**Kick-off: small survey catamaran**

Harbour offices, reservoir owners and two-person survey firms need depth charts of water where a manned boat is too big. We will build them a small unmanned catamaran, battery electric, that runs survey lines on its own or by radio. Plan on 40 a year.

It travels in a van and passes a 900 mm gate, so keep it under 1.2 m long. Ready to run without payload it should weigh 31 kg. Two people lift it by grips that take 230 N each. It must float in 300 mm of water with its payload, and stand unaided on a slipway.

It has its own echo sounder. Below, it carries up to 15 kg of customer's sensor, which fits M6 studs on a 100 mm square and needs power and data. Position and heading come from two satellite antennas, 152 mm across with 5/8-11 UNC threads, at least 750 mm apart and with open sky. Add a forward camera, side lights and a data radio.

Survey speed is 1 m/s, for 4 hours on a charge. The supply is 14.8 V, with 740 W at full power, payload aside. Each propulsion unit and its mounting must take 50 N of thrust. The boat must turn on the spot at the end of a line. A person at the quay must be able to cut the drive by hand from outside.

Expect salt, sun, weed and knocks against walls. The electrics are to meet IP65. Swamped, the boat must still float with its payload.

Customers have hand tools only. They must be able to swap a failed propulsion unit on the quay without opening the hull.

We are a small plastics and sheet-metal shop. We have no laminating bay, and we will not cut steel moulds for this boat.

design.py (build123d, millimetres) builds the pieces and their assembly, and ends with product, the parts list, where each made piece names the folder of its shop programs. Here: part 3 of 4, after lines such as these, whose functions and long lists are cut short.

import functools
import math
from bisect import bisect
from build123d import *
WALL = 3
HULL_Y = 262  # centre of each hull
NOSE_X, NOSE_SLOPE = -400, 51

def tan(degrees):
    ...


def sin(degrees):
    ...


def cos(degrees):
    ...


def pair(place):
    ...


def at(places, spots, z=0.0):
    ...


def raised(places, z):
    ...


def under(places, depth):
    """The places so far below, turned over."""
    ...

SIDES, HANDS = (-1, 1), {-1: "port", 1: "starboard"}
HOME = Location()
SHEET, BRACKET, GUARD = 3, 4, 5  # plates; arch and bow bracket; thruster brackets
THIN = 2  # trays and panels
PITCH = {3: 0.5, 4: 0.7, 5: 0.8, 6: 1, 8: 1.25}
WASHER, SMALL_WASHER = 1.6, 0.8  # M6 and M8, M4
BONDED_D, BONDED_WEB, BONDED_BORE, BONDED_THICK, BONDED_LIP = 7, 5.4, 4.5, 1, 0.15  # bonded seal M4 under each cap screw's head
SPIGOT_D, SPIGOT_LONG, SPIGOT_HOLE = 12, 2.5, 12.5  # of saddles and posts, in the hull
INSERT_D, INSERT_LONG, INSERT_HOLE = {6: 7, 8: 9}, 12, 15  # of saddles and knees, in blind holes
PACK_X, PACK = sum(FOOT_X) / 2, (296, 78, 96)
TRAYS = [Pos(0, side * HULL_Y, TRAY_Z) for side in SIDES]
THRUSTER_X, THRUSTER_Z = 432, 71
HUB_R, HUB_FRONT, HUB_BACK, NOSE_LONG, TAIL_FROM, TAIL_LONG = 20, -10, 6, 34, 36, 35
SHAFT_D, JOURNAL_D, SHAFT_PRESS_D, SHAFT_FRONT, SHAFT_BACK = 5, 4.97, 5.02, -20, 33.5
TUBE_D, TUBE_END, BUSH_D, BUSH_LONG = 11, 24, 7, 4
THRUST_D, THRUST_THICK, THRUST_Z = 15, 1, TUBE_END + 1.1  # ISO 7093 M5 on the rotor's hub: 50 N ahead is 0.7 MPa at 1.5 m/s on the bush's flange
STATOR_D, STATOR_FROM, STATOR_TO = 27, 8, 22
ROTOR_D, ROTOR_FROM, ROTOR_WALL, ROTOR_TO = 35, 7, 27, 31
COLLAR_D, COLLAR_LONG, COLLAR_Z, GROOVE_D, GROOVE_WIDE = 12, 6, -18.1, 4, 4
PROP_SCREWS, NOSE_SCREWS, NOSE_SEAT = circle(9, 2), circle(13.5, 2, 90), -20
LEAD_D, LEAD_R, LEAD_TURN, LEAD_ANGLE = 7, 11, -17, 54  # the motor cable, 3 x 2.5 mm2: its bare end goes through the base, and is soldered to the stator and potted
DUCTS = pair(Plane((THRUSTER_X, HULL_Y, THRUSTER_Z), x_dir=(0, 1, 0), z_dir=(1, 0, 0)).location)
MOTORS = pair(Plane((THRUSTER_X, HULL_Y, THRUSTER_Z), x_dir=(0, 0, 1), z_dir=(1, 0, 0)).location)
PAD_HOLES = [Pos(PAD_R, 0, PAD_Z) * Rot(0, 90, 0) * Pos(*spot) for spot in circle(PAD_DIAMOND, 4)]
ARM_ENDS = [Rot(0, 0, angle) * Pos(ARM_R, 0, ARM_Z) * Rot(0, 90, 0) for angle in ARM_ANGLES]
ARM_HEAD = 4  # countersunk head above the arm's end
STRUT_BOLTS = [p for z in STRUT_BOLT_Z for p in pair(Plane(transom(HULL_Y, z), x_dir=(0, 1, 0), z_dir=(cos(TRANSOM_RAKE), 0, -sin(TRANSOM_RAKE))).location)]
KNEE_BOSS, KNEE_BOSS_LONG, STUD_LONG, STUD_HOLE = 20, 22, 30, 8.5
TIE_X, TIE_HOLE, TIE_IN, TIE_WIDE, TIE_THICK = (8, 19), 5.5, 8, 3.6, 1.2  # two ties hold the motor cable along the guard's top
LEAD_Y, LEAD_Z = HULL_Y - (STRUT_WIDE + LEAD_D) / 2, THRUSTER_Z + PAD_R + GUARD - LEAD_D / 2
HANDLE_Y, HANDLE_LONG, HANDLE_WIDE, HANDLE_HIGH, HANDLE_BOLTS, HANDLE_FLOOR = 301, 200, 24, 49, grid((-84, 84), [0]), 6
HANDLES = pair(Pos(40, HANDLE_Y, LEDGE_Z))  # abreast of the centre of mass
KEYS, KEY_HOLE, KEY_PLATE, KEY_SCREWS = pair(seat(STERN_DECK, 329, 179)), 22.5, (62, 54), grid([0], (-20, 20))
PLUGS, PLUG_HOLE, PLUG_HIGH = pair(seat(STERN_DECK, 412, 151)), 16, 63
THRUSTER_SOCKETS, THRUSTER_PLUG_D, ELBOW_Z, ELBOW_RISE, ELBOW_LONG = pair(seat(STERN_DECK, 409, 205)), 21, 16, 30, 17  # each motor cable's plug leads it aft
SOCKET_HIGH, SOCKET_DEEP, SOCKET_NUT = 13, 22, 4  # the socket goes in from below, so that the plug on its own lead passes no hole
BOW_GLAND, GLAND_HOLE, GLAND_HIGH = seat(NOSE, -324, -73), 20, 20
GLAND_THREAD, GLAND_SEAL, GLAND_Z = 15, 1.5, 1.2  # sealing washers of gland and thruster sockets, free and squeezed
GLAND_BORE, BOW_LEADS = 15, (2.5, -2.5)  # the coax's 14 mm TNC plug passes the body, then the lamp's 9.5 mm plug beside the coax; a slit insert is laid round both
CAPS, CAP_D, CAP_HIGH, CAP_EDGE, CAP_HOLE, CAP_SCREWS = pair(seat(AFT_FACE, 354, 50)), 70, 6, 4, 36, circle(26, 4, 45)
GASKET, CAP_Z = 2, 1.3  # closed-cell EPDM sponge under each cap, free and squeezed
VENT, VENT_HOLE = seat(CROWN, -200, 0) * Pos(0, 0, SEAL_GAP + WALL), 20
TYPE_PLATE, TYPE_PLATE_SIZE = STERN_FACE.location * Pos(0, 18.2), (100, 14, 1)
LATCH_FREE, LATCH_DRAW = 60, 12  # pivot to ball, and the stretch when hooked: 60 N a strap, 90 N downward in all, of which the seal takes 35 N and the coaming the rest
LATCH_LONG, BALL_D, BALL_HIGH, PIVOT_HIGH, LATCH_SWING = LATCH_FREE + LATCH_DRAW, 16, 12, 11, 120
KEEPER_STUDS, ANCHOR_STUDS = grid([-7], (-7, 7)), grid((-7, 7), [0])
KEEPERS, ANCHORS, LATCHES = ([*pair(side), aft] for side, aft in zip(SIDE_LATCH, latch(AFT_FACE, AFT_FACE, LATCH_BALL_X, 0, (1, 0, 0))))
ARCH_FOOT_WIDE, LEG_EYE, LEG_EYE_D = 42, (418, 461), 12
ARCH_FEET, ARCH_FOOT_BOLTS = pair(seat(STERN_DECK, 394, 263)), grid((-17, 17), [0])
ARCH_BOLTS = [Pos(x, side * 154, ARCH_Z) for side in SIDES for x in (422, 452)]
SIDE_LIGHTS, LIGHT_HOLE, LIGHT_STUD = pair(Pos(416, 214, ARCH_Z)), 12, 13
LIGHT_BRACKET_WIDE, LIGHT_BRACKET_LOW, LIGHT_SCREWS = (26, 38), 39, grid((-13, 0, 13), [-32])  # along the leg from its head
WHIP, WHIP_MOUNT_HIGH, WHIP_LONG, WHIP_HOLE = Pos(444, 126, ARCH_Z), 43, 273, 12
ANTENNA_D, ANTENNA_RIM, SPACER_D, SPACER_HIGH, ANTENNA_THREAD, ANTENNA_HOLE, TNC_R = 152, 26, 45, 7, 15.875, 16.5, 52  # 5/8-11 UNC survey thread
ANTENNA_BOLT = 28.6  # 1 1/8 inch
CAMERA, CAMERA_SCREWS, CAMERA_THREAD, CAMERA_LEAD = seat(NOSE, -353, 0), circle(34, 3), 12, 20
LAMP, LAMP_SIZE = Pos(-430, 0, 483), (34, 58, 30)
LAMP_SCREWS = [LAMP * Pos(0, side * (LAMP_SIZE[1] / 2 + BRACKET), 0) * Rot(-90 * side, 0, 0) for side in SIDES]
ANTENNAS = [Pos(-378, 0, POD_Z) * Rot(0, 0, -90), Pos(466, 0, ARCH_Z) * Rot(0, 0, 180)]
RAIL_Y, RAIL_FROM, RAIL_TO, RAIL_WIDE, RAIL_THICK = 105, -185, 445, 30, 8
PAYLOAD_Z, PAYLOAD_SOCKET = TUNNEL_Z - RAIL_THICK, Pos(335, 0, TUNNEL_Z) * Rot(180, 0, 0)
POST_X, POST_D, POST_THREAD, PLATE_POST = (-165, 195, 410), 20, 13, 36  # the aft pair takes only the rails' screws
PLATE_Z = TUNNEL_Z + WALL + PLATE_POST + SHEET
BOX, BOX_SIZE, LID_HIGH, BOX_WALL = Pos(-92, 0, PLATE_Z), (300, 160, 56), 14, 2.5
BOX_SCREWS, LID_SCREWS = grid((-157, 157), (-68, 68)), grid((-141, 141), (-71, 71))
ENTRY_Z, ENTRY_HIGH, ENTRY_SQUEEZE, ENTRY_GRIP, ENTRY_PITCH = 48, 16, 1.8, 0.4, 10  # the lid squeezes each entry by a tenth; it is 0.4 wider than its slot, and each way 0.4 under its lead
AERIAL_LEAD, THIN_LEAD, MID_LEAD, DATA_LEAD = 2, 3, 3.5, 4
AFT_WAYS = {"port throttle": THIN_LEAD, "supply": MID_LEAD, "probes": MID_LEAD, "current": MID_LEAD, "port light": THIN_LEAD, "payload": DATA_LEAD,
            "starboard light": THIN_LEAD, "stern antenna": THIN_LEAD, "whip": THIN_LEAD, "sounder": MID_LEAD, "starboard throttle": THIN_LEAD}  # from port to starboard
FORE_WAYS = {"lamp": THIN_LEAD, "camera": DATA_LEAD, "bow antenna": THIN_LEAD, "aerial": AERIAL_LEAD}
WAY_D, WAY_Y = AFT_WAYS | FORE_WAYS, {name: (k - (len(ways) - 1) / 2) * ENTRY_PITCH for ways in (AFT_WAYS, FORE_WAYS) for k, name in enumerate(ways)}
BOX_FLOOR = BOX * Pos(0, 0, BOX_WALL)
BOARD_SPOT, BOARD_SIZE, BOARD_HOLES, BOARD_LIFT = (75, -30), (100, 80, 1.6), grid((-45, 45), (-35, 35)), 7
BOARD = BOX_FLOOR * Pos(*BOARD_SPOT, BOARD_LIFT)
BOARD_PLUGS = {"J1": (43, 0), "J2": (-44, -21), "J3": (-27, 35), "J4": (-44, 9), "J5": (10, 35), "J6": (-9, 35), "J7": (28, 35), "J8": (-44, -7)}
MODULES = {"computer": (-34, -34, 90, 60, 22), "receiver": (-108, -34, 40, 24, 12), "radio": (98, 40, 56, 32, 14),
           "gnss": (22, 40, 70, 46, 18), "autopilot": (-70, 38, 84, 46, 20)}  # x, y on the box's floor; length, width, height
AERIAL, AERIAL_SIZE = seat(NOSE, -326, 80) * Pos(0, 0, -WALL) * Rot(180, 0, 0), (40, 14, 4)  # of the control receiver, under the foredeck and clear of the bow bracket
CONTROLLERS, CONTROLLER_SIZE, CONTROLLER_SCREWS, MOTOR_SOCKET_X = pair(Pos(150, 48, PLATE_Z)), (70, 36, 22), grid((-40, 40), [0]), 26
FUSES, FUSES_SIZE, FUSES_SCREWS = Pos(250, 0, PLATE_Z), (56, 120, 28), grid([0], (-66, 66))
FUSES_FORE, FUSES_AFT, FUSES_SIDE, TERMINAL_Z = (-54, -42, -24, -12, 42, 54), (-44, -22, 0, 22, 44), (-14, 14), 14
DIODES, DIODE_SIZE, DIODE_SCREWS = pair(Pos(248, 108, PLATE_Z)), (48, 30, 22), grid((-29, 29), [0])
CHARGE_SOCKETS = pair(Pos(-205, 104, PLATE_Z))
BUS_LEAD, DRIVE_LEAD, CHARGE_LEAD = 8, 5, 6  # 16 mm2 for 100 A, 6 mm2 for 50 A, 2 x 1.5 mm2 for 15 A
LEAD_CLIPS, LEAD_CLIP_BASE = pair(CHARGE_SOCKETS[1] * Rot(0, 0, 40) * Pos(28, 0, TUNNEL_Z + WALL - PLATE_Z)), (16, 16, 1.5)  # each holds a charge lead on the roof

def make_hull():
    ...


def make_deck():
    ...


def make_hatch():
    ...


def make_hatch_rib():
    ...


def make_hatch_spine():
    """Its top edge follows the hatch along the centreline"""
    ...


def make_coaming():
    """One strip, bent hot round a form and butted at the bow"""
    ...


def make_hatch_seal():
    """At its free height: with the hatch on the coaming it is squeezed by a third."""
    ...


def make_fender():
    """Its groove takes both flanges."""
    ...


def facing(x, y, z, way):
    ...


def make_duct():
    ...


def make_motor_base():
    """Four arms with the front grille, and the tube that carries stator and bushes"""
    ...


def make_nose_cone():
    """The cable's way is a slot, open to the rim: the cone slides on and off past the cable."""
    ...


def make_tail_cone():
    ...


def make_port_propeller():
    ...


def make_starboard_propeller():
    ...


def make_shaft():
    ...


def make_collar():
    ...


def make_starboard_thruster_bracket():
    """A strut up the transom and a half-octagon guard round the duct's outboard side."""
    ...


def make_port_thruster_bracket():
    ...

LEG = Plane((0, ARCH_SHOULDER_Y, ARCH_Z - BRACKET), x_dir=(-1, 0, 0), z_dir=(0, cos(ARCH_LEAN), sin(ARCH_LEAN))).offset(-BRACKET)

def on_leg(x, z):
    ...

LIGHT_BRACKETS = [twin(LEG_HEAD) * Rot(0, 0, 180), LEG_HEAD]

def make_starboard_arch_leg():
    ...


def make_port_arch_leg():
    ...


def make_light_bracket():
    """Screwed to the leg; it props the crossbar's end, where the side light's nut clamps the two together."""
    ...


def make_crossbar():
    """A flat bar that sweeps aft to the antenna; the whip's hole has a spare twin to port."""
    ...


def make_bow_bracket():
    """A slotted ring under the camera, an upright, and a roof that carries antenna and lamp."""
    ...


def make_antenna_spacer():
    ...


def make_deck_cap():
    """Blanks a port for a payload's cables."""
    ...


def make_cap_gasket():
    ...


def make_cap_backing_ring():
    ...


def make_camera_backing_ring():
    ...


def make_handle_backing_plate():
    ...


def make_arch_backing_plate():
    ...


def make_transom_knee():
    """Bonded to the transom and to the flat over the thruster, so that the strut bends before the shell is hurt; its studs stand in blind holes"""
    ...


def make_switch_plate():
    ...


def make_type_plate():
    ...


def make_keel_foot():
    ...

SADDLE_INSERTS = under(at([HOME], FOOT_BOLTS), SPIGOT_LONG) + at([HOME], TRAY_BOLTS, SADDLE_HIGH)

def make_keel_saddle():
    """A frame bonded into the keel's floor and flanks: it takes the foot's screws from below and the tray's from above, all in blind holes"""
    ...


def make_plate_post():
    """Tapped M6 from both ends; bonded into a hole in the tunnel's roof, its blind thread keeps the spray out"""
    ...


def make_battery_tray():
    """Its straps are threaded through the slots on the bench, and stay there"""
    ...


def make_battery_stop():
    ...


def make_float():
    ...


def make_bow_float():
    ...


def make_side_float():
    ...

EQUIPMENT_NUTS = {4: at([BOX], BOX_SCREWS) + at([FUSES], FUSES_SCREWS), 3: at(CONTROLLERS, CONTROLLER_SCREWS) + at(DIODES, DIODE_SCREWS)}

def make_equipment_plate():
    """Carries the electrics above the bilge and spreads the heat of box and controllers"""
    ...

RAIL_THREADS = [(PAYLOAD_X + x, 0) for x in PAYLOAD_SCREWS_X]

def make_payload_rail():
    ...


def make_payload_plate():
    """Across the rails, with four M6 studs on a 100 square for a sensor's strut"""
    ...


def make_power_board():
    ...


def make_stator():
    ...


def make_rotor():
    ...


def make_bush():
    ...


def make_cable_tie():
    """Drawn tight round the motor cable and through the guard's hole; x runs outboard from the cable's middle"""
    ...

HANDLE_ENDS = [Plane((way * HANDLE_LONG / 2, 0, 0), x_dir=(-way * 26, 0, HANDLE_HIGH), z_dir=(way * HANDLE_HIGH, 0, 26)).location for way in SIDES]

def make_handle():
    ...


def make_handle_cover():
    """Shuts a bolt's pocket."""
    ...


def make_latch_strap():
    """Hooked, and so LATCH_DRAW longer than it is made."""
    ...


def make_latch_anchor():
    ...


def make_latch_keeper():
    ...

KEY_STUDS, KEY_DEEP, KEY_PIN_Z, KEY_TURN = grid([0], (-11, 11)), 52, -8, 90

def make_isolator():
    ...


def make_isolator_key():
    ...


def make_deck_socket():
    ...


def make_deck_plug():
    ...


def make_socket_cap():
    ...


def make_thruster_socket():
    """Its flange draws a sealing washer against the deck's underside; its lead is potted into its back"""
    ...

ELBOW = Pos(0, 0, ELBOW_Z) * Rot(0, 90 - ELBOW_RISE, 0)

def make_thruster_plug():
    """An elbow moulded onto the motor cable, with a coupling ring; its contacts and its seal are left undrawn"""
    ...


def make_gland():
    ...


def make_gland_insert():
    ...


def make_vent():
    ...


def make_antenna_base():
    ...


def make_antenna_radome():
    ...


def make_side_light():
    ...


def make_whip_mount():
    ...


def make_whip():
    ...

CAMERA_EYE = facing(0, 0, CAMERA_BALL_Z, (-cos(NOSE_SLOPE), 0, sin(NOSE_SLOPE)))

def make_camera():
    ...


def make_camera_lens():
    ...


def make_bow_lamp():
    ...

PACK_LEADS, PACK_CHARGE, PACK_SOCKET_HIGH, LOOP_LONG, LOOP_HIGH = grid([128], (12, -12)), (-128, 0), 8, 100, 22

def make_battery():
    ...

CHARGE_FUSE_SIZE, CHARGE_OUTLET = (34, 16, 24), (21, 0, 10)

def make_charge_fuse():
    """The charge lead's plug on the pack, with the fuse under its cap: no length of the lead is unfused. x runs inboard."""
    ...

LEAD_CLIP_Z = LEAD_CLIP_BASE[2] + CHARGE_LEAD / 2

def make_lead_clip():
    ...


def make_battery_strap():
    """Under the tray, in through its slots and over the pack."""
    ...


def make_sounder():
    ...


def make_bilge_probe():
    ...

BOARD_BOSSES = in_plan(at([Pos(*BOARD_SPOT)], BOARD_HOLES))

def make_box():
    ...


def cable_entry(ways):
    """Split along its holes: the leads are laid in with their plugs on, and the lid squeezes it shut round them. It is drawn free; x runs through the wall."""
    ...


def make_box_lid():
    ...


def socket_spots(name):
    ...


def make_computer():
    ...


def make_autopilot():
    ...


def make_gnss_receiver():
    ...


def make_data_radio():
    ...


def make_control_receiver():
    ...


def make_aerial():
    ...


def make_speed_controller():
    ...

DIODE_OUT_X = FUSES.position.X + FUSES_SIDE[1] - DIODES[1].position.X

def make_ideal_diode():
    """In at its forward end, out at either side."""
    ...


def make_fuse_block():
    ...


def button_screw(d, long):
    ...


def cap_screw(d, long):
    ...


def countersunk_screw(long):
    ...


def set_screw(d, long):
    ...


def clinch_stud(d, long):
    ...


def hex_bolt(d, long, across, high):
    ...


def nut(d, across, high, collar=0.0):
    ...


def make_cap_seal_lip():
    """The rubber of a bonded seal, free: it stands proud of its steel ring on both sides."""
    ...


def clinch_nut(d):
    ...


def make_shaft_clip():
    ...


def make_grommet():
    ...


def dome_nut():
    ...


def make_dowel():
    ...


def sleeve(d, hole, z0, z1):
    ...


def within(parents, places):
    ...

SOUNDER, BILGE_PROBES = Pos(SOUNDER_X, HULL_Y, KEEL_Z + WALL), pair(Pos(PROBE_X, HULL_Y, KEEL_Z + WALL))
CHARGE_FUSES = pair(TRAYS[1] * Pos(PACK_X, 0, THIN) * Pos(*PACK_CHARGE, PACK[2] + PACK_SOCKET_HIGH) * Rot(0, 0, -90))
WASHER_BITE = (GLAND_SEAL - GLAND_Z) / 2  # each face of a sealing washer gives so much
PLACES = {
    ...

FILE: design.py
    "Speed controller": CONTROLLERS,
    "Controller screw": raised(EQUIPMENT_NUTS[3], 2),
    "Fuse block": [FUSES], "Ideal diode": DIODES,
    "Charge socket": CHARGE_SOCKETS, "Charge socket nut": under(CHARGE_SOCKETS, SHEET), "Charge fuse": CHARGE_FUSES, "Lead clip": LEAD_CLIPS,
    "Transom knee": [Pos(0, side * HULL_Y, 0) for side in SIDES],
    "Knee insert": raised(STRUT_BOLTS, -WALL), "Transom stud": raised(STRUT_BOLTS, STUD_LONG - INSERT_LONG - WALL),
    "Transom washer": raised(STRUT_BOLTS, GUARD),
    "Transom nut": raised(STRUT_BOLTS, GUARD + WASHER),
    "Port thruster bracket": [HOME], "Starboard thruster bracket": [HOME],
    "Cable tie": [Pos(THRUSTER_X + x, side * LEAD_Y, LEAD_Z) * Rot(0, 0, 90 * side) for side in SIDES for x in TIE_X],
    "Duct": DUCTS, "Tail cone": DUCTS,
    "Pad insert": within(DUCTS, PAD_HOLES),
    "Pad screw": within(DUCTS, raised(PAD_HOLES, GUARD)),
    "Tail insert": under(DUCTS, -TAIL_FROM - 10.5),
    "Tail screw": under(DUCTS, -TAIL_FROM - 9),
    "Motor base": MOTORS, "Nose cone": MOTORS, "Stator": MOTORS, "Rotor": MOTORS, "Shaft": MOTORS,
    "Port propeller": MOTORS[:1], "Starboard propeller": MOTORS[1:],
    "Propeller screw": at(MOTORS, PROP_SCREWS, ROTOR_TO + 4),
    "Shaft clip": raised(MOTORS, ROTOR_TO),
    "Shaft bush": raised(MOTORS, TUBE_END) + under(MOTORS, -HUB_FRONT),
    "Thrust washer": raised(MOTORS, THRUST_Z), "Shaft washer": raised(MOTORS, COLLAR_Z + COLLAR_LONG),
    "Collar": raised(MOTORS, COLLAR_Z),
    "Collar screw": within(MOTORS, [facing(GROOVE_D / 2 + 4, 0, COLLAR_Z + COLLAR_LONG / 2, (1, 0, 0))]),
    "Arm insert": within(MOTORS, ARM_ENDS),
    "Arm screw": within(MOTORS, raised(ARM_ENDS, ARM_HEAD)),
    "Nose insert": under(at(MOTORS, NOSE_SCREWS), -HUB_FRONT),
    "Nose screw": under(at(MOTORS, NOSE_SCREWS), -NOSE_SEAT),
    "Handle": HANDLES, "Handle cover": within(HANDLES, HANDLE_ENDS),
    "Handle backing plate": raised(HANDLES, -WALL - SHEET),
    "Handle washer": at(HANDLES, HANDLE_BOLTS, HANDLE_FLOOR),
    "Handle screw": at(HANDLES, HANDLE_BOLTS, HANDLE_FLOOR + WASHER),
    "Handle nut": under(at(HANDLES, HANDLE_BOLTS), WALL + SHEET),

    "Latch anchor": ANCHORS, "Latch strap": LATCHES, "Latch keeper": KEEPERS,
    "Anchor washer": under(at(ANCHORS, ANCHOR_STUDS), WALL), "Anchor nut": under(at(ANCHORS, ANCHOR_STUDS), WALL + SMALL_WASHER),
    "Keeper washer": under(at(KEEPERS, KEEPER_STUDS), WALL), "Keeper nut": under(at(KEEPERS, KEEPER_STUDS), WALL + SMALL_WASHER),
    "Vent": [VENT], "Vent nut": under([VENT], WALL),
    "Isolator": KEYS, "Isolator key": KEYS, "Switch plate": KEYS,
    "Switch screw": at(KEYS, KEY_SCREWS, THIN),
    "Deck socket": PLUGS, "Deck plug": PLUGS, "Socket nut": under(PLUGS, WALL),
    "Thruster socket": THRUSTER_SOCKETS, "Thruster socket seal": under(THRUSTER_SOCKETS, WALL - WASHER_BITE), "Thruster socket nut": THRUSTER_SOCKETS, "Thruster plug": THRUSTER_SOCKETS,
    "Gland seal": raised([BOW_GLAND], -WASHER_BITE), "Bow gland": raised([BOW_GLAND], GLAND_Z), "Bow gland insert": raised([BOW_GLAND], GLAND_Z), "Gland nut": under([BOW_GLAND], WALL),
    "Cap gasket": CAPS, "Deck cap": raised(CAPS, CAP_Z),
    "Cap backing ring": raised(CAPS, -WALL - GUARD),
    "Cap seal ring": at(CAPS, CAP_SCREWS, CAP_Z + CAP_HIGH), "Cap seal lip": at(CAPS, CAP_SCREWS, CAP_Z + CAP_HIGH),
    "Cap screw": at(CAPS, CAP_SCREWS, CAP_Z + CAP_HIGH + BONDED_THICK),
    "Type plate": [TYPE_PLATE],
    "Port arch leg": [HOME], "Starboard arch leg": [HOME], "Crossbar": [HOME],
    "Grommet": pair(LEG.location * Pos(*on_leg(*LEG_EYE))),
    "Light bracket": LIGHT_BRACKETS,
    "Light bracket screw": at(LIGHT_BRACKETS, LIGHT_SCREWS, THIN), "Light bracket nut": under(at(LIGHT_BRACKETS, LIGHT_SCREWS), BRACKET),
    "Arch backing plate": raised(ARCH_FEET, -WALL - SHEET),
    "Arch foot screw": at(ARCH_FEET, ARCH_FOOT_BOLTS, BRACKET),
    "Arch foot nut": under(at(ARCH_FEET, ARCH_FOOT_BOLTS), WALL + SHEET),
    "Crossbar screw": ARCH_BOLTS, "Crossbar nut": under(ARCH_BOLTS, 2 * BRACKET),
    "Side light": SIDE_LIGHTS, "Whip mount": [WHIP], "Whip": raised([WHIP], WHIP_MOUNT_HIGH),
    "Mount nut": under(SIDE_LIGHTS, BRACKET + THIN) + under([WHIP], BRACKET),
    "Antenna spacer": ANTENNAS, "Antenna base": raised(ANTENNAS, SPACER_HIGH), "Antenna radome": raised(ANTENNAS, SPACER_HIGH),
    "Antenna bolt": under(ANTENNAS, BRACKET),
    "Bow bracket": [HOME],
    "Camera": raised([CAMERA], BRACKET), "Camera lens": within(raised([CAMERA], BRACKET), [CAMERA_EYE]),
    "Camera backing ring": raised([CAMERA], -WALL - SHEET),
    "Camera screw": under(at([CAMERA], CAMERA_SCREWS), WALL + SHEET),
    "Bow lamp": [LAMP], "Lamp screw": LAMP_SCREWS,
}


def placed(name, piece):
    return [place * piece for place in PLACES[name]]


# ---------------------------------------------------------------- Cables
CABLE_BEND, TIGHT_BEND = 3.6, 3.1  # diameters
BLACK_LEAD, RED_LEAD = "black rubber", "red plastic"


def point(place, x=0.0, y=0.0, z=0.0):
    return (place * Pos(x, y, z)).position


def lead(d, *corners, finish=BLACK_LEAD, easy=1.0, bend=CABLE_BEND):
    """A cable through corners, each rounded; easy widens the bends as far as the runs between them allow."""
    points = [Vector(corner) for corner in corners]
    runs = [b - a for a, b in zip(points, points[1:])]
    through = [(points[0], runs[0])]
    for corner, a, b in zip(points[1:], runs, runs[1:]):
        least = bend * d * tan(a.get_angle(b) / 2)
        leg = max(least, min(easy * least, 0.4 * a.length, 0.4 * b.length))
        through += [(corner - a.normalized() * leg, a), (corner + b.normalized() * leg, b)]
    through.append((points[-1], runs[-1]))
    return {"d": d, "finish": finish, "through": [["frame", [round(v, 2) for v in p], [round(v, 4) for v in way.normalized()]] for p, way in through]}


def unit_socket(name, k):
    x, y, _, _, high = MODULES[name]
    return point(BOX_FLOOR * Pos(x, y), *socket_spots(name)[k], high)


def board_socket(name):
    return point(BOARD, *BOARD_PLUGS[name], BOARD_SIZE[2])


def above(spot, z):
    return spot.X, spot.Y, z


def link(a, b, z):
    """A lead inside the box from one socket over to another."""
    return lead(2.5, a, above(a, z), above(b, z), b, finish="grey plastic")


def into_box(way, socket, *corners, over=0, **look):
    """A lead through corners, in by its own way of the aft or fore entry, over the other leads, and down onto a socket."""
    end = 1 if way in AFT_WAYS else -1
    outside, inside = (point(BOX, end * (BOX_SIZE[0] / 2 + reach), WAY_Y[way], ENTRY_Z) for reach in (22, -14))
    return lead(WAY_D[way], *corners, outside, inside, above(socket, inside.Z + over), socket, **look)


def drive_cables(side):
    k, level = (side + 1) // 2, PLATE_Z + TERMINAL_Z
    motor, deck, key, controller, diode = MOTORS[k], THRUSTER_SOCKETS[k], KEYS[k], CONTROLLERS[k], DIODES[k]
    y = lambda x, out, z: (x, side * out, z)
    tight = functools.partial(lead, bend=TIGHT_BEND)
    long, _, high = CONTROLLER_SIZE
    turn, socket = point(motor, LEAD_R, 0, LEAD_TURN), point(controller, MOTOR_SOCKET_X, 0, high + 6)
    cables = [tight(LEAD_D, point(motor, LEAD_R, 0, STATOR_FROM), turn, turn + Vector(-cos(LEAD_ANGLE), 0, sin(LEAD_ANGLE)) * 46, y(428, LEAD_Y, LEAD_Z), y(505, LEAD_Y, LEAD_Z),
                    y(503, 224, 160), y(502, 228, 255), y(526, 229, 296), y(529, 228, 356), y(480, 220, 384), point(deck * ELBOW, z=40), point(deck * ELBOW, z=ELBOW_LONG)),
              tight(LEAD_D, point(deck, z=-SOCKET_DEEP), point(deck, z=-53), y(360, 230, 326), y(240, 230, 326), y(socket.X, 150, 368), above(socket, 368), socket)]
    plus, minus = (point(TRAYS[k] * Pos(PACK_X, 0), x, side * out, THIN + PACK[2] + PACK_SOCKET_HIGH) for x, out in PACK_LEADS)
    earth, feed = (point(FUSES, x, side * (FUSES_SIZE[1] / 2 + 3), TERMINAL_Z) for x in FUSES_SIDE)
    inlet, outlet = point(diode, -DIODE_SIZE[0] / 2 - 1.5, 0, TERMINAL_Z), point(diode, DIODE_OUT_X, -side * (DIODE_SIZE[1] / 2 + 1.5), TERMINAL_Z)
    cables += [tight(BUS_LEAD, plus, above(plus, 266), y(184, 166, level), (196, inlet.Y, level), inlet, finish=RED_LEAD), tight(BUS_LEAD, outlet, feed, finish=RED_LEAD),
               tight(BUS_LEAD, minus, above(minus, 258), y(172, 140, level), y(192, 88, level), y(earth.X, 88, level), earth)]
    tail, clip, fuse = point(CHARGE_SOCKETS[k], z=-14), point(LEAD_CLIPS[k], 50, 0, LEAD_CLIP_Z), point(CHARGE_FUSES[k], *CHARGE_OUTLET)
    cables.append(tight(CHARGE_LEAD, tail, above(tail, clip.Z), clip, y(fuse.X, 205, fuse.Z), fuse))
    for finish, out in zip((RED_LEAD, BLACK_LEAD), FUSES_FORE[:-3:-1]):
        cables.append(lead(DRIVE_LEAD, point(FUSES, -FUSES_SIZE[0] / 2 - 3, side * out, TERMINAL_Z), y(controller.position.X + long / 2 + 1.5, out, level), finish=finish))
    near, far = (point(key, 0, side * stud, 4 - KEY_DEEP) for _, stud in KEY_STUDS)
    terminals = [point(FUSES, FUSES_SIZE[0] / 2 + 3, side * out, TERMINAL_Z) for out in FUSES_AFT[:2:-1]]
    cables.append(tight(BUS_LEAD, near - Vector(0, side * 4), (near.X, terminals[0].Y, level), terminals[0], finish=RED_LEAD))
    cables.append(tight(BUS_LEAD, far + Vector(4, 0), far + Vector(36, 0, -4), (far.X + 36, terminals[1].Y, level), terminals[1], finish=RED_LEAD))
    signal = point(controller, -long / 2 - 1.5, 0, TERMINAL_Z)
    cables.append(into_box(f"{HANDS[side]} throttle", unit_socket("autopilot", 6 + k), signal, signal - Vector(12, 0), finish="grey plastic"))
    return cables


def arch_cables():
    cables = []
    for side, light, plug in zip(SIDES, SIDE_LIGHTS, PLUGS):
        eye_z, way = LEG_EYE[1] + 1, f"{HANDS[side]} light"
        cables.append(lead(THIN_LEAD, point(light, z=-LIGHT_STUD), above(light.position, eye_z), (point(plug, z=PLUG_HIGH + 20).X, plug.position.Y + side * 3, eye_z), point(plug, 0, side * 3, PLUG_HIGH), easy=1.2))
        cables.append(into_box(way, board_socket("J5") + Vector(side * 2.5, 0), point(plug, 0, side * 3, -14), point(plug, 0, side * 3, -33), (335, WAY_Y[way], 351)))
    plug, tnc = PLUGS[1], point(ANTENNAS[1], TNC_R, 0, SPACER_HIGH - 10)
    cables.append(lead(THIN_LEAD, tnc, above(tnc, 464), (416, 42, 464), (430, 78, 503), (422, 116, 502), point(plug, 3, -3, PLUG_HIGH + 36), point(plug, 3, -3, PLUG_HIGH), easy=2.5))
    cables.append(lead(THIN_LEAD, point(WHIP, z=-11), point(WHIP, z=-28), point(plug, -3, -3, PLUG_HIGH + 24), point(plug, -3, -3, PLUG_HIGH), easy=1.5))
    for x, way, socket in ((3, "stern antenna", unit_socket("gnss", 3)), (-3, "whip", unit_socket("radio", 3))):
        cables.append(into_box(way, socket, point(plug, x, -3, -14), point(plug, x, -3, -28), (335, WAY_Y[way], 355)))
    return cables


def bow_cables():
    tnc, lamp = point(ANTENNAS[0], TNC_R, 0, SPACER_HIGH - 10), point(LAMP, LAMP_SIZE[0] / 2, -18, 0)
    through_gland = lambda x: (point(BOW_GLAND, x, 0, 40), point(BOW_GLAND, x, 0, -40))
    return [into_box("bow antenna", unit_socket("gnss", 0), tnc, above(tnc, 482), *through_gland(BOW_LEADS[0]), over=7),
            into_box("lamp", board_socket("J7"), lamp, lamp + Vector(16, 0), (-388, -62, 472), *through_gland(BOW_LEADS[1]), easy=1.5),
            into_box("camera", unit_socket("computer", 1), point(CAMERA, z=BRACKET), point(CAMERA, z=-50), over=4),
            into_box("aerial", unit_socket("receiver", 0), point(AERIAL, z=AERIAL_SIZE[2]), point(AERIAL, z=30))]


def hold_cables():
    cables = []
    for side, start, way, socket in ((1, point(SOUNDER, 40, 0, 16), "sounder", unit_socket("computer", 4)), (-1, point(BILGE_PROBES[0], 18, -4, 16), "probes", board_socket("J6"))):
        climb = [(135, 226, 84), (145, 202, 110), (169, 178, 200), (163, 152, 290), (163, 92, 348)]
        cables.append(into_box(way, socket, start, (118, start.Y, start.Z), *((x, side * y, z) for x, y, z in climb), (125, WAY_Y[way], 362), over=side * 4 + 4))
    port, starboard = ([point(probe, 18, -side * 4, 16), point(probe, 34, -side * 4, 16), *((x, side * y, z) for x, y, z in [(14, 229, 80), (118, 220, 86), (136, 196, 120), (175, 176, 200), (175, 156, 284)])]
                       for side, probe in zip(SIDES, BILGE_PROBES))
    cables.append(lead(MID_LEAD, *port, *starboard[::-1]))
    for y, way, socket, finish, over in ((FUSES_FORE[2], "supply", board_socket("J1"), RED_LEAD, 0), (FUSES_FORE[3], "current", unit_socket("autopilot", 4), "grey plastic", 11)):
        start = point(FUSES, -FUSES_SIZE[0] / 2 - 3, y, TERMINAL_Z)
        cables.append(into_box(way, socket, start, start - Vector(30, 0), (125, WAY_Y[way], 355), over=over, finish=finish))
    power, data = (point(PAYLOAD_SOCKET, x, 0, -14) for x in (-3, 3))
    cables.append(lead(4, power, above(power, PLATE_Z + TERMINAL_Z), point(FUSES, FUSES_SIZE[0] / 2 + 3, FUSES_AFT[2], TERMINAL_Z), finish=RED_LEAD))
    cables.append(into_box("payload", unit_socket("computer", 2), data, above(data, PLATE_Z + ENTRY_Z + 2), over=15, finish="grey plastic"))
    links = [(board_socket("J3"), unit_socket("autopilot", 5)), (board_socket("J4"), unit_socket("computer", 6)), (board_socket("J8"), unit_socket("radio", 2)),
             (unit_socket("gnss", 1), unit_socket("autopilot", 3)), (unit_socket("radio", 1), unit_socket("autopilot", 1)), (unit_socket("computer", 3), unit_socket("autopilot", 2)),
             (unit_socket("receiver", 1), unit_socket("autopilot", 0)), (unit_socket("computer", 7), unit_socket("radio", 0)), (unit_socket("computer", 5), unit_socket("gnss", 2))]
    for k, finish in enumerate((RED_LEAD, BLACK_LEAD)):
        a, b = (socket + Vector(0, 1 - 2 * k) for socket in (board_socket("J2"), unit_socket("receiver", 2)))
        cables.append(lead(1.6, a, above(a, 374), above(b, 374), b, finish=finish))
    return cables + [link(a, b, z) for (a, b), z in zip(links, (353, 347, 344, 350, 370, 353, 347, 350, 347))]


# ---------------------------------------------------------------- Words for the product
def copies(name, side=0):
    """Names and places of a piece's copies: all, or those to port (-1) or starboard (1)."""
    return [(f"{name}-{k}", place) for k, place in enumerate(PLACES[name], 1) if side * place.position.Y >= 0]


def names(*pieces, side=0):
    return [copy for name in pieces for copy, _ in copies(name, side)]


def heading(place, way=(0, 0, 1)):
    return [round(v, 5) for v in point(place, *way) - place.position]


def put(*pieces, travel=40, way=(0, 0, 1), side=0):
    """Steps that bring copies in along a way in their own axes; those of a piece that come the same way share a step."""
    steps = {}
    for name in pieces:
        for copy, place in copies(name, side):
            steps.setdefault((name, *heading(place, way)), []).append(copy)
    return [{"put": together, "from": list(key[1:]), "travel": travel} for key, together in steps.items()]


def put_unit(*parts, travel=60, way=(0, 0, 1)):
    """Steps for the copies of a bought unit that has several parts."""
    return [{"put": [f"{part}-{k}" for part in parts], "from": heading(place, way), "travel": travel} for k, place in enumerate(PLACES[parts[0]], 1)]


def group(name, steps, way, travel):
    return [{"group": name, "steps": steps}, {"put": ["@" + name], "from": list(way), "travel": travel}]


def joined(name, other, how):
    """Each copy of a piece with the nearest copy of another."""
    return [[copy, min(copies(other), key=lambda near: (near[1].position - place.position).length)[0], how] for copy, place in copies(name)]


def thread(male, d, z0, z1, spots=((0, 0),), pitch=None):
    return [{"male": male, "d": d, "pitch": pitch or PITCH[d], "from": [x, y, z0], "to": [x, y, z1]} for x, y in spots]


def made(name, material, finish, threads=None):
    return {name: {"folder": name.lower().replace(" ", "_"), "material": material, "finish": finish, **({"threads": threads} if threads else {})}}


def bought(name, what, material, finish, grams, threads=None):
    return {name: {"bought": what, "material": material, "finish": finish, "grams": grams, **({"threads": threads} if threads else {})}}


def standard(what, *pieces, finish="stainless steel"):
    return {name: {"bought": what, "finish": finish} for name in pieces}


DOWN = (0, 0, -1)


def thruster_steps(side):
    hand = HANDS[side]
    fit = functools.partial(put, side=side)
    rotor = [*fit("Rotor", "Shaft", travel=60), *fit("Thrust washer", way=DOWN, travel=60), *fit("Shaft clip", way=(-1, 0, 0), travel=20), *fit(f"{hand.title()} propeller", "Propeller screw", travel=60)]
    duct = [*fit("Duct", "Pad insert", travel=15), *group(f"{hand} tail cone", fit("Tail cone", "Tail insert", travel=15), (1, 0, 0), 30), *fit("Tail screw", travel=60)]
    steps = [*fit("Motor base", "Stator", "Shaft bush", "Arm insert", "Nose insert"), *group(f"{hand} rotor", rotor, (1, 0, 0), 60),
             *fit("Shaft washer", "Collar", way=DOWN), *fit("Collar screw"), *fit("Nose cone", way=DOWN), *fit("Nose screw"), *group(f"{hand} duct", duct, (1, 0, 0), 60),
             *fit("Arm screw"), *put(f"{hand.title()} thruster bracket", way=(0, side, 0), travel=90), *fit("Pad screw"), {"put": names("Cable tie", side=side), "in_place": "tied"}]
    return group(f"{hand} thruster", steps, heading(STRUT_BOLTS[1]), 150)


def deck_steps():
    legs = [step for side, hand in HANDS.items() for step in group(f"{hand} leg", put(f"{hand.title()} arch leg", "Grommet", "Light bracket", "Light bracket screw", "Light bracket nut", travel=25, side=side), DOWN, 40)]
    arch = [*put("Crossbar"), *legs, *put("Crossbar screw", "Crossbar nut", "Side light", "Whip mount", "Mount nut", travel=25)]
    return [*put("Deck"), *put("Coaming", travel=100), *put("Handle backing plate", "Arch backing plate", "Cap backing ring", "Camera backing ring", way=DOWN), *put("Receiver aerial"),
            *put("Handle", "Handle washer", "Handle screw", "Handle nut", "Handle cover", travel=50),
            *put_unit("Latch anchor", "Latch strap"), *put("Anchor washer", "Anchor nut"),
            *put("Isolator", way=DOWN), *put("Switch plate", "Switch screw", "Deck socket", "Socket nut", "Deck plug", "Gland seal"),
            *put_unit("Bow gland", "Bow gland insert", travel=40), *put("Gland nut", "Thruster socket seal"), *put("Thruster socket", way=DOWN), *put("Thruster socket nut"),
            *({"put": [key], "turn": {"at": list(place.position), "axis": heading(place), "angle": KEY_TURN}, "from": heading(place), "travel": 40} for key, place in copies("Isolator key")),
            *put("Cap gasket", "Deck cap"), *put_unit("Cap seal ring", "Cap seal lip", travel=20), *put("Cap screw", "Type plate"),
            *group("arch", arch, heading(ARCH_FEET[0]), 160), *put("Arch foot screw", "Arch foot nut", travel=20),
            *put("Bow bracket", way=heading(CAMERA)), *put("Antenna spacer"), *put_unit("Antenna base", "Antenna radome"),
            *({"put": [bolt], "path": [[0, 0, -30], [way * 150, 0, 0]]} for bolt, way in zip(names("Antenna bolt"), SIDES)),
            *put_unit("Camera", "Camera lens", way=(-cos(NOSE_SLOPE), 0, sin(NOSE_SLOPE)), travel=140), *put("Camera screw"), *put("Bow lamp", way=(-1, 0, 0)), *put("Lamp screw", "Whip")]


def hull_steps():
    box = [*put("Electronics box", "Aft cable entry", "Fore cable entry", "Power board", "Board screw", "Computer", "Autopilot", "GNSS receiver", "Data radio", "Control receiver", travel=70)]
    electrics = [*put("Equipment plate", "Box nut", "Controller nut", "Charge socket", "Charge socket nut"), *group("box", box, (0, 0, 1), 40),
                 *put("Speed controller", "Ideal diode", "Fuse block", "Controller screw", "Box screw", travel=80)]
    knees = [step for side, hand in HANDS.items() for step in group(f"{hand} knee", put("Transom knee", "Knee insert", "Transom stud", side=side), heading(STRUT_BOLTS[1], DOWN), 40)]
    trays = [step for side, hand in HANDS.items()
             for step in group(f"{hand} tray", [*put("Battery tray", side=side), {"put": names("Battery strap", side=side), "in_place": "threaded"}], (0, 0, 1), 240)]
    inserts, count = copies("Saddle insert"), len(SADDLE_INSERTS)
    fitted = lambda k: [{"put": [copy], "from": heading(place), "travel": 20} for copy, place in inserts[k * count:(k + 1) * count]]
    saddles = [step for k, saddle in enumerate(put_unit("Keel saddle")) for step in group(f"saddle {k + 1}", [saddle, *fitted(k)], (0, 0, 1), 300)]
    return [*put("Hull"), *put("Dowel", "Echo sounder", "Bilge probe", "Plate post", "Lead clip", travel=300), *saddles, *knees,
            *put("Keel foot", "Payload rail", way=DOWN), *put("Foot washer", "Foot screw", "Rail screw", "Payload socket", "Payload socket nut"),
            *group("payload plate", [*put("Payload plate"), *put("Payload stud", way=DOWN)], DOWN, 270), *put("Payload plate screw"),
            *trays, *put("Battery stop", "Stop screw", travel=240),
            *(step for name in ("Float", "Bow float", "Side float") for step in put_unit(name, way=(0, 1, 0), travel=190)),
            *thruster_steps(-1), *thruster_steps(1), *put("Transom washer", "Transom nut"),
            *group("electrics", electrics, (0, 0, 1), 60), *put("Equipment plate screw", "Socket cap", travel=80)]


def hold_steps():
    """The thrusters are plugged in on deck. Through the hatch the deck's leads are plugged in and the box is shut; each pack goes down by its loop,
    outboard over the tunnel's roof, and down into its open straps, and takes its charge lead's fused plug."""
    ways = lambda rise: [[[0, 0, rise], [0, -side * 128, 0], [0, 0, 250]] for side in SIDES]
    return [*({"put": [plug], "path": [heading(place, (0, 0, 10)), [120, 0, 0]]} for plug, place in copies("Thruster plug")), *put("Box lid", "Lid screw", travel=150),
            *({"put": [copy], "path": path} for name, rise in (("Battery", 174), ("Charge fuse", 120)) for copy, path in zip(names(name), ways(rise)))]


if __name__ == "__main__":
    m3x8, m5x12, m5x20, insert = button_screw(3, 8), button_screw(5, 12), button_screw(5, 20), sleeve(4, 3, -6, 0)
    m6x25, washer, small_washer = cap_screw(6, 25), sleeve(12, 6.4, 0, WASHER), sleeve(9, 4.3, 0, SMALL_WASHER)
    m4_nut, m5_nut, m16_nut = nut(4, 7, 3.2, 1.8), nut(5, 8, 4.7, 1.5), nut(16, 24, 8)
    socket, m20_nut = make_deck_socket(), nut(20, 30, 10)
    assembly = Compound(children=[
        *placed("Hull", make_hull()),  # Hull
        *placed("Deck", make_deck()),  # Deck
        *placed("Hatch", make_hatch()),  # Hatch
        *placed("Hatch seal", make_hatch_seal()),  # Hatch seal
        *placed("Hatch rib", make_hatch_rib()),  # Hatch rib
        *placed("Hatch spine", make_hatch_spine()),  # Hatch spine
        *placed("Coaming", make_coaming()),  # Coaming
        *placed("Fender", make_fender()),  # Fender
        *placed("Dowel", make_dowel()),  # Dowel
        *placed("Keel foot", make_keel_foot()),  # Keel foot
        *placed("Foot washer", washer),  # Foot washer
        *placed("Foot screw", m6x25),  # Foot screw
        *placed("Keel saddle", make_keel_saddle()),  # Keel saddle
        *placed("Saddle insert", sleeve(INSERT_D[6], 6, -INSERT_LONG, 0)),  # Saddle insert
        *placed("Battery tray", make_battery_tray()),  # Battery tray
        *placed("Battery stop", make_battery_stop()),  # Battery stop
        *placed("Stop screw", cap_screw(6, 30)),  # Stop screw
        *placed("Battery", make_battery()),  # Battery
        *placed("Battery strap", make_battery_strap()),  # Battery strap
        *placed("Float", make_float()),  # Float
        *placed("Bow float", make_bow_float()),  # Bow float
        *placed("Side float", make_side_float()),  # Side float
        *placed("Echo sounder", make_sounder()),  # Echo sounder
        *placed("Bilge probe", make_bilge_probe()),  # Bilge probe
        *placed("Payload rail", make_payload_rail()),  # Payload rail
        *placed("Rail screw", button_screw(6, 20)),  # Rail screw
        *placed("Payload plate", make_payload_plate()),  # Payload plate
        *placed("Payload stud", clinch_stud(6, 16)),  # Payload stud
        *placed("Payload plate screw", button_screw(6, 10)),  # Payload plate screw
        *placed("Payload socket", socket),  # Payload socket
        *placed("Payload socket nut", m16_nut),  # Payload socket nut
        *placed("Socket cap", make_socket_cap()),  # Socket cap
        *placed("Plate post", make_plate_post()),  # Plate post
        *placed("Equipment plate", make_equipment_plate()),  # Equipment plate
        *placed("Equipment plate screw", button_screw(6, 12)),  # Equipment plate screw
        *placed("Box nut", clinch_nut(4)),  # Box nut
        *placed("Controller nut", clinch_nut(3)),  # Controller nut
        *placed("Electronics box", make_box()),  # Electronics box
        *placed("Box lid", make_box_lid()),  # Box lid
        *placed("Box screw", button_screw(4, 8)),  # Box screw
        *placed("Lid screw", cap_screw(4, 12)),  # Lid screw
        *placed("Aft cable entry", cable_entry(AFT_WAYS)),  # Aft cable entry
        *placed("Fore cable entry", cable_entry(FORE_WAYS)),  # Fore cable entry
        *placed("Power board", make_power_board()),  # Power board
        *placed("Board screw", button_screw(3, 6)),  # Board screw
        *placed("Computer", make_computer()),  # Computer
        *placed("Autopilot", make_autopilot()),  # Autopilot
        *placed("GNSS receiver", make_gnss_receiver()),  # GNSS receiver
        *placed("Data radio", make_data_radio()),  # Data radio
        *placed("Control receiver", make_control_receiver()),  # Control receiver
        *placed("Receiver aerial", make_aerial()),  # Receiver aerial
        *placed("Speed controller", make_speed_controller()),  # Speed controller
        *placed("Controller screw", m3x8),  # Controller screw
        *placed("Fuse block", make_fuse_block()),  # Fuse block
        *placed("Ideal diode", make_ideal_diode()),  # Ideal diode
        *placed("Charge socket", socket),  # Charge socket
        *placed("Charge socket nut", m16_nut),  # Charge socket nut
        *placed("Charge fuse", make_charge_fuse()),  # Charge fuse
        *placed("Lead clip", make_lead_clip()),  # Lead clip
        *placed("Transom knee", make_transom_knee()),  # Transom knee
        *placed("Knee insert", sleeve(INSERT_D[8], 8, -INSERT_LONG, 0)),  # Knee insert
        *placed("Transom stud", set_screw(8, STUD_LONG)),  # Transom stud
        *placed("Transom washer", sleeve(16, 8.4, 0, WASHER)),  # Transom washer
        *placed("Transom nut", dome_nut()),  # Transom nut
        *placed("Port thruster bracket", make_port_thruster_bracket()),  # Port thruster bracket
        *placed("Starboard thruster bracket", make_starboard_thruster_bracket()),  # Starboard thruster bracket
        *placed("Cable tie", make_cable_tie()),  # Cable tie
        *placed("Duct", make_duct()),  # Duct
        *placed("Tail cone", make_tail_cone()),  # Tail cone
        *placed("Pad insert", insert),  # Pad insert
        *placed("Pad screw", button_screw(3, 10)),  # Pad screw
        *placed("Tail insert", insert),  # Tail insert
        *placed("Tail screw", m3x8),  # Tail screw
        *placed("Motor base", make_motor_base()),  # Motor base
        *placed("Nose cone", make_nose_cone()),  # Nose cone
        *placed("Stator", make_stator()),  # Stator
        *placed("Rotor", make_rotor()),  # Rotor
        *placed("Shaft", make_shaft()),  # Shaft
        *placed("Port propeller", make_port_propeller()),  # Port propeller
        *placed("Starboard propeller", make_starboard_propeller()),  # Starboard propeller
        *placed("Propeller screw", m3x8),  # Propeller screw
        *placed("Shaft clip", make_shaft_clip()),  # Shaft clip
        *placed("Shaft bush", make_bush()),  # Shaft bush
        *placed("Thrust washer", sleeve(THRUST_D, 5.3, 0, THRUST_THICK)),  # Thrust washer
        *placed("Shaft washer", sleeve(10, 5.3, 0, 1)),  # Shaft washer
        *placed("Collar", make_collar()),  # Collar
        *placed("Collar screw", set_screw(3, 4)),  # Collar screw
        *placed("Arm insert", sleeve(4, 3, -4, 0)),  # Arm insert
        *placed("Arm screw", countersunk_screw(8)),  # Arm screw
        *placed("Nose insert", insert),  # Nose insert
        *placed("Nose screw", cap_screw(3, 16)),  # Nose screw
        *placed("Handle", make_handle()),  # Handle
        *placed("Handle cover", make_handle_cover()),  # Handle cover
        *placed("Handle backing plate", make_handle_backing_plate()),  # Handle backing plate
        *placed("Handle washer", washer),  # Handle washer
        *placed("Handle screw", m6x25),  # Handle screw
        *placed("Handle nut", nut(6, 10, 5.2, 1.8)),  # Handle nut
        *placed("Latch anchor", make_latch_anchor()),  # Latch anchor
        *placed("Latch strap", make_latch_strap()),  # Latch strap
        *placed("Latch keeper", make_latch_keeper()),  # Latch keeper
        *placed("Anchor washer", small_washer),  # Anchor washer
        *placed("Anchor nut", m4_nut),  # Anchor nut
        *placed("Keeper washer", small_washer),  # Keeper washer
        *placed("Keeper nut", m4_nut),  # Keeper nut
        *placed("Vent", make_vent()),  # Vent
        *placed("Vent nut", m20_nut),  # Vent nut
        *placed("Isolator", make_isolator()),  # Isolator
        *placed("Isolator key", make_isolator_key()),  # Isolator key
        *placed("Switch plate", make_switch_plate()),  # Switch plate
        *placed("Switch screw", m5x12),  # Switch screw
        *placed("Deck socket", socket),  # Deck socket
        *placed("Deck plug", make_deck_plug()),  # Deck plug
        *placed("Socket nut", m16_nut),  # Socket nut
        *placed("Thruster socket", make_thruster_socket()),  # Thruster socket
        *placed("Thruster socket seal", sleeve(21, PLUG_HOLE, 0, GLAND_SEAL)),  # Thruster socket seal
        *placed("Thruster socket nut", nut(PLUG_HOLE, 20, SOCKET_NUT)),  # Thruster socket nut
        *placed("Thruster plug", make_thruster_plug()),  # Thruster plug
        *placed("Gland seal", sleeve(24, GLAND_HOLE, 0, GLAND_SEAL)),  # Gland seal
        *placed("Bow gland", make_gland()),  # Bow gland
        *placed("Bow gland insert", make_gland_insert()),  # Bow gland insert
        *placed("Gland nut", m20_nut),  # Gland nut
        *placed("Cap gasket", make_cap_gasket()),  # Cap gasket
        *placed("Deck cap", make_deck_cap()),  # Deck cap
        *placed("Cap backing ring", make_cap_backing_ring()),  # Cap backing ring
        *placed("Cap seal ring", sleeve(BONDED_D, BONDED_WEB, 0, BONDED_THICK)),  # Cap seal ring
        *placed("Cap seal lip", make_cap_seal_lip()),  # Cap seal lip
        *placed("Cap screw", button_screw(4, 16)),  # Cap screw
        *placed("Type plate", make_type_plate()),  # Type plate
        *placed("Port arch leg", make_port_arch_leg()),  # Port arch leg
        *placed("Starboard arch leg", make_starboard_arch_leg()),  # Starboard arch leg
        *placed("Crossbar", make_crossbar()),  # Crossbar
        *placed("Grommet", make_grommet()),  # Grommet
        *placed("Light bracket", make_light_bracket()),  # Light bracket
        *placed("Light bracket screw", button_screw(4, 12)),  # Light bracket screw

        *placed("Light bracket nut", m4_nut),  # Light bracket nut
        *placed("Arch backing plate", make_arch_backing_plate()),  # Arch backing plate
        *placed("Arch foot screw", m5x20),  # Arch foot screw
        *placed("Arch foot nut", m5_nut),  # Arch foot nut
        *placed("Crossbar screw", button_screw(5, 16)),  # Crossbar screw
        *placed("Crossbar nut", m5_nut),  # Crossbar nut
        *placed("Side light", make_side_light()),  # Side light
        *placed("Whip mount", make_whip_mount()),  # Whip mount
        *placed("Whip", make_whip()),  # Whip
        *placed("Mount nut", nut(12, 18, 6)),  # Mount nut
        *placed("Antenna spacer", make_antenna_spacer()),  # Antenna spacer
        *placed("Antenna base", make_antenna_base()),  # Antenna base
        *placed("Antenna radome", make_antenna_radome()),  # Antenna radome
        *placed("Antenna bolt", hex_bolt(ANTENNA_THREAD, ANTENNA_BOLT, 23.8, 10)),  # Antenna bolt
        *placed("Bow bracket", make_bow_bracket()),  # Bow bracket
        *placed("Camera", make_camera()),  # Camera
        *placed("Camera lens", make_camera_lens()),  # Camera lens
        *placed("Camera backing ring", make_camera_backing_ring()),  # Camera backing ring
        *placed("Camera screw", m5x20),  # Camera screw
        *placed("Bow lamp", make_bow_lamp()),  # Bow lamp
        *placed("Lamp screw", m5x12),  # Lamp screw
    ])

    YELLOW, BLACK, BLACK_PAINT, WHITE, FOAM = "#f7e11e plastic", "black plastic", "black paint", "white plastic", "light grey plastic"
    BONDED_SEAL = "bonded seal M4, 4.5 x 7 x 1, stainless steel and nitrile"
    SHEET_ALLOY, BAR_ALLOY, STAINLESS = "aluminium 5052-H32", "aluminium 6061-T6", "stainless steel 316"
    MOTOR = "flooded brushless outrunner motor kit 14.8 V 350 W, potted stator, coated rotor"
    LATCH, ISOLATOR = f"rubber T-handle draw latch, {LATCH_FREE} mm from pivot to ball when free, 5 N/mm", "battery isolator switch with key 24 V 100 A IP67, with terminal boots"
    ANTENNA, DOME = "multi-band GNSS survey antenna 152 mm, 5/8-11, TNC", "network turret camera 12 V 4 W IP67"
    HANDLE = "bridge handle 200 mm for M6 bolts, 500 N, with press-in covers"
    GLAND = "cable gland M20 x 1.5 IP68, long thread, 15 mm bore, slit insert for 2 x 3 mm"
    SOCKET_THREADS = thread(True, PLUG_HOLE, 0, -14, pitch=1.5) + thread(True, PLUG_HOLE, 3, 13, pitch=1)
    LATCH_NAMES = ("port latch", "starboard latch", "aft latch")
    OPEN = {name: LATCH_SWING for name in LATCH_NAMES}
    product = {
        "name": "Survey catamaran surface drone",
        "yearly": 40,
        "pieces": {
            **made("Hull", "ASA", YELLOW), **made("Deck", "ASA", YELLOW), **made("Hatch", "ASA", YELLOW), **made("Hatch rib", "ASA", YELLOW),
            **made("Hatch spine", "ASA", YELLOW), **made("Coaming", "ASA", YELLOW),
            **made("Keel foot", "PA12", BLACK),
            # the floats are cut from closed-cell polyethylene foam sheet of 30 kg/m3, 60 and 40 thick: 0.9 kg in all
            **made("Float", "foam", FOAM), **made("Bow float", "foam", FOAM), **made("Side float", "foam", FOAM),
            **made("Battery stop", BAR_ALLOY, "aluminium"),
            **made("Keel saddle", "PA12", BLACK_PAINT), **made("Transom knee", "PA12", BLACK_PAINT),
            **made("Plate post", BAR_ALLOY, "aluminium", thread(False, 6, -SPIGOT_LONG, POST_THREAD - SPIGOT_LONG) + thread(False, 6, PLATE_POST, PLATE_POST - POST_THREAD)),
            **made("Payload rail", BAR_ALLOY, BLACK_PAINT, thread(False, 6, 0, RAIL_THICK, RAIL_THREADS)),
            **made("Battery tray", SHEET_ALLOY, "aluminium"), **made("Payload plate", SHEET_ALLOY, BLACK_PAINT),
            **made("Equipment plate", SHEET_ALLOY, "aluminium"),
            **made("Power board", "FR4", "green plastic"),
            **made("Handle backing plate", SHEET_ALLOY, "aluminium"),
            **made("Arch backing plate", SHEET_ALLOY, "aluminium"), **made("Camera backing ring", SHEET_ALLOY, "aluminium"),
            **made("Cap backing ring", SHEET_ALLOY, "aluminium", thread(False, 4, GUARD, 0, CAP_SCREWS)),
            **made("Port thruster bracket", SHEET_ALLOY, BLACK_PAINT), **made("Starboard thruster bracket", SHEET_ALLOY, BLACK_PAINT),
            **made("Duct", "PA12", BLACK), **made("Motor base", "PA12", BLACK), **made("Nose cone", "PA12", BLACK), **made("Tail cone", "PA12", BLACK),
            **made("Port propeller", "PA12", BLACK), **made("Starboard propeller", "PA12", BLACK),
            **made("Shaft", STAINLESS, "stainless steel"),
            **made("Collar", STAINLESS, "stainless steel", [{"male": False, "d": 3, "pitch": PITCH[3], "from": [COLLAR_D / 2, 0, COLLAR_LONG / 2], "to": [SHAFT_D / 2, 0, COLLAR_LONG / 2]}]),
            **made("Port arch leg", SHEET_ALLOY, BLACK_PAINT), **made("Starboard arch leg", SHEET_ALLOY, BLACK_PAINT), **made("Crossbar", SHEET_ALLOY, BLACK_PAINT),
            **made("Light bracket", SHEET_ALLOY, BLACK_PAINT), **made("Bow bracket", SHEET_ALLOY, BLACK_PAINT), **made("Antenna spacer", "acetal (POM)", BLACK),
            **made("Deck cap", "acetal (POM)", BLACK), **made("Cap gasket", "foam", "black rubber"),
            **made("Switch plate", SHEET_ALLOY, BLACK_PAINT), **made("Type plate", SHEET_ALLOY, "aluminium"),
            **bought("Fender", "EPDM D fender profile 35 mm with a groove for a 6 mm edge, 3.4 m", "rubber EPDM", "black rubber", 2000),
            **bought("Hatch seal", "EPDM sponge edge seal with a soft hollow 7.5 mm bulb, 25 N a metre at 2.5 mm, 1.8 m", "foam", "black rubber", 110),
            **bought("Cap seal ring", BONDED_SEAL, STAINLESS, "stainless steel", 0.12), **bought("Cap seal lip", BONDED_SEAL, "rubber NBR", "black rubber", 0.01),
            "Grommet": {"bought": "rubber grommet for a 12 mm hole, 12 x 8, 4 mm panel", "material": "rubber EPDM", "finish": "black rubber", "grams": 1.1, "flexible": True},
            **bought("Stator", MOTOR, "copper", "dark grey plastic", 45), **bought("Rotor", MOTOR, "steel", "blackened steel", 60, thread(False, 3, ROTOR_TO, ROTOR_WALL, PROP_SCREWS)),
            **bought("Shaft bush", "flanged plain bush 5 x 7 x 5, flange 11, carbon-filled PEEK for running in water, PV 1.3 MPa m/s dry", "PEEK", BLACK, 0.2),
            **bought("Thrust washer", "large washer ISO7093 M5, 15 x 1, stainless", STAINLESS, "stainless steel", 1.2),
            **bought("Saddle insert", "stainless heat-set insert M6 x 12", STAINLESS, "stainless steel", 1, thread(False, 6, 0, -INSERT_LONG)),
            **bought("Knee insert", "stainless heat-set insert M8 x 12", STAINLESS, "stainless steel", 1.3, thread(False, 8, 0, -INSERT_LONG)),
            **bought("Cable tie", "sunlight-proof nylon tie 3.6 wide, 180 N, its tail cut off", "PA6", BLACK, 0.4),
            **bought("Handle", HANDLE, "PA6-GF30", BLACK, 120), **bought("Handle cover", HANDLE, "PA6", YELLOW, 1),
            **bought("Latch anchor", LATCH, STAINLESS, "blackened steel", 20, thread(True, 4, 0, -10, ANCHOR_STUDS)),
            **bought("Latch strap", LATCH, "rubber EPDM", "black rubber", 22),
            **bought("Latch keeper", "keeper for a rubber draw latch, M4 studs", STAINLESS, "blackened steel", 16, thread(True, 4, 0, -10, KEEPER_STUDS)),
            **bought("Isolator", ISOLATOR, "PA6-GF30", BLACK, 130, thread(False, 5, -WALL, -WALL - 9, KEY_SCREWS)),
            **bought("Isolator key", ISOLATOR, "PA6", "#d9261c plastic", 22),
            **bought("Deck socket", "circular panel socket M16 IP68, 2 poles and 2 coax", "PA6", BLACK, 15, SOCKET_THREADS),
            **bought("Charge socket", "circular panel socket M16 IP68, 2 poles 15 A, for a 16.8 V 10 A charger", "PA6", BLACK, 15, SOCKET_THREADS),
            **bought("Payload socket", "circular panel socket M16 IP68, 2 poles 10 A and 8 for data", "PA6", BLACK, 15, SOCKET_THREADS),
            **bought("Socket cap", "sealing cap for a circular socket M16, IP68", "PA6", BLACK, 4, thread(False, PLUG_HOLE, 3, 13, pitch=1)),
            **bought("Deck plug", "circular cable plug M16 IP68, 2 poles and 2 coax", "PA6", BLACK, 28, thread(False, PLUG_HOLE, 3, 13, pitch=1)),
            **bought("Thruster socket", "keyed rear-mounted panel socket M16 IP68, 3 poles 40 A, with potted lead", "PA6", BLACK, 14, thread(True, PLUG_HOLE, -WALL, SOCKET_HIGH, pitch=1)),
            **bought("Thruster socket nut", "nylon lock nut M16 x 1, 20 across flats", "PA6", BLACK, 0.7, thread(False, PLUG_HOLE, 0, SOCKET_NUT, pitch=1)),
            **bought("Thruster socket seal", "flat sealing washer 16 x 21 x 1.5", "rubber EPDM", "black rubber", 0.3),
            **bought("Thruster plug", "keyed elbow plug M16 IP68, 3 poles 40 A, moulded on its cable", "PA6", BLACK, 12, thread(False, PLUG_HOLE, SOCKET_NUT + 0.5, SOCKET_HIGH, pitch=1)),
            **bought("Bow gland", GLAND, "PA6", BLACK, 9, thread(True, GLAND_HOLE, 0, -GLAND_THREAD, pitch=1.5)), **bought("Bow gland insert", GLAND, "rubber NBR", "black rubber", 2.7),
            **bought("Gland seal", "flat sealing washer for M20 glands, 20 x 24 x 1.5", "rubber EPDM", "black rubber", 0.3),
            **bought("Vent", "membrane pressure vent M20 x 1.5 IP68", "PA6", BLACK, 12, thread(True, VENT_HOLE, 0, -14, pitch=1.5)),
            **bought("Antenna base", ANTENNA, "aluminium A380", BLACK_PAINT, 340, thread(False, ANTENNA_THREAD, 0, 19, pitch=2.309)),
            **bought("Antenna radome", ANTENNA, "ASA", WHITE, 110),
            **bought("Antenna bolt", "hexagon bolt 5/8-11 UNC x 1 1/8 inch", STAINLESS, "stainless steel", 76, thread(True, ANTENNA_THREAD, 0, -ANTENNA_BOLT, pitch=2.309)),
            **bought("Side light", "LED navigation light 9 to 30 V 1 W IP67, M12 stud", "PC", BLACK, 70, thread(True, LIGHT_HOLE, 0, -LIGHT_STUD, pitch=1.5)),
            **bought("Whip mount", "ratchet antenna mount with N socket, M12 stud", "PA6-GF30", BLACK, 110,
                     thread(True, WHIP_HOLE, 0, -11, pitch=1.5) + thread(False, ANTENNA_THREAD, WHIP_MOUNT_HIGH, WHIP_MOUNT_HIGH - 11, pitch=1.058)),
            **bought("Whip", "glass-fibre whip antenna 2.4 GHz, N plug", "PBT-GF30", WHITE, 120, thread(True, ANTENNA_THREAD, 0, -9, pitch=1.058)),
            **bought("Camera", DOME, "aluminium A380", BLACK_PAINT, 520, thread(False, 5, 0, CAMERA_THREAD, CAMERA_SCREWS)),
            **bought("Camera lens", DOME, "glass", "#1c2530 plastic", 2),
            **bought("Bow lamp", "LED work lamp 9 to 30 V 6 W IP67, two M5 side holes", "aluminium A380", BLACK_PAINT, 110,
                     [{"male": False, "d": 5, "pitch": PITCH[5], "from": [0, side * LAMP_SIZE[1] / 2, 0], "to": [0, side * (LAMP_SIZE[1] / 2 - 9), 0]} for side in SIDES]),
            **bought("Battery", "lithium-ion battery pack 14.8 V 50 Ah IP67 with 120 A protection board and terminals, thermistor, 100 A fuse, charge socket and carry loop", "ABS", "#27508f plastic", 4000,
                     thread(True, PLUG_HOLE, PACK[2], PACK[2] + PACK_SOCKET_HIGH, [PACK_CHARGE], pitch=1)),
            **bought("Charge fuse", "keyed fused plug M16 IP67, 2 poles, with a 15 A blade fuse", "PA6", BLACK, 18, thread(False, PLUG_HOLE, -PACK_SOCKET_HIGH, 0, pitch=1)),
            **bought("Lead clip", "adhesive cable clip for 6 mm", "PA6", BLACK, 0.7),
            **bought("Battery strap", "webbing strap 25 mm with cam buckle", "fabric", BLACK, 40),
            **bought("Echo sounder", "in-hull echo sounder 200 kHz 12 V 2 W", "ABS", BLACK, 180),
            **bought("Bilge probe", "bilge water probe, two electrodes", "ABS", WHITE, 25),
            **bought("Electronics box", "flanged die-cast aluminium enclosure 300 x 160 x 70 IP65 with board bosses and slots for cable entries", "aluminium A380", "dark grey paint", 780,
                     thread(False, 4, BOX_SIZE[2], BOX_SIZE[2] - 10, LID_SCREWS) + thread(False, 3, BOX_WALL + BOARD_LIFT, BOX_WALL, BOARD_BOSSES)),
            **bought("Box lid", "die-cast aluminium enclosure lid 300 x 160 with gasket", "aluminium A380", "dark grey paint", 400),
            **bought("Aft cable entry", "split cable entry IP65, 11 ways, each sized to its cable: 6 x 3, 4 x 3.5 and 1 x 4 mm", "rubber EPDM", "black rubber", 14),
            **bought("Fore cable entry", "split cable entry IP65, 4 ways, each sized to its cable: 1 x 2, 2 x 3 and 1 x 4 mm", "rubber EPDM", "black rubber", 6),
            **bought("Computer", "logging computer 12 V 8 W with Ethernet switch, in its case", BAR_ALLOY, "dark grey paint", 190),
            **bought("Autopilot", "autopilot with inertial unit 5 V 2.5 W", "ABS", "#e07820 plastic", 75),
            **bought("GNSS receiver", "two-antenna RTK GNSS receiver 5 V 1.5 W", BAR_ALLOY, "aluminium", 90),
            **bought("Data radio", "broadband data radio 2.4 GHz 20 Mbit/s, Ethernet and serial, 12 V 4 W", BAR_ALLOY, "#27508f paint", 55),
            **bought("Control receiver", "radio control receiver 5 V 0.5 W", "ABS", BLACK, 15),
            **bought("Receiver aerial", "adhesive antenna 868 MHz with coax lead", "ABS", BLACK, 5),
            **bought("Ideal diode", "ideal diode module 30 V 120 A, 0.5 milliohm, potted", BAR_ALLOY, "dark grey paint", 70),
            **bought("Speed controller", "reversible sensorless brushless speed controller 14.8 V 60 A, potted, with current limit and keyed sockets", BAR_ALLOY, "#9c1f1f paint", 110),
            **bought("Fuse block", "covered fuse and distribution block 150 A with current sensor; maxi blade fuses 2 x 50 A, blade fuses 2 x 7.5 A", "PBT-GF30", BLACK, 360),
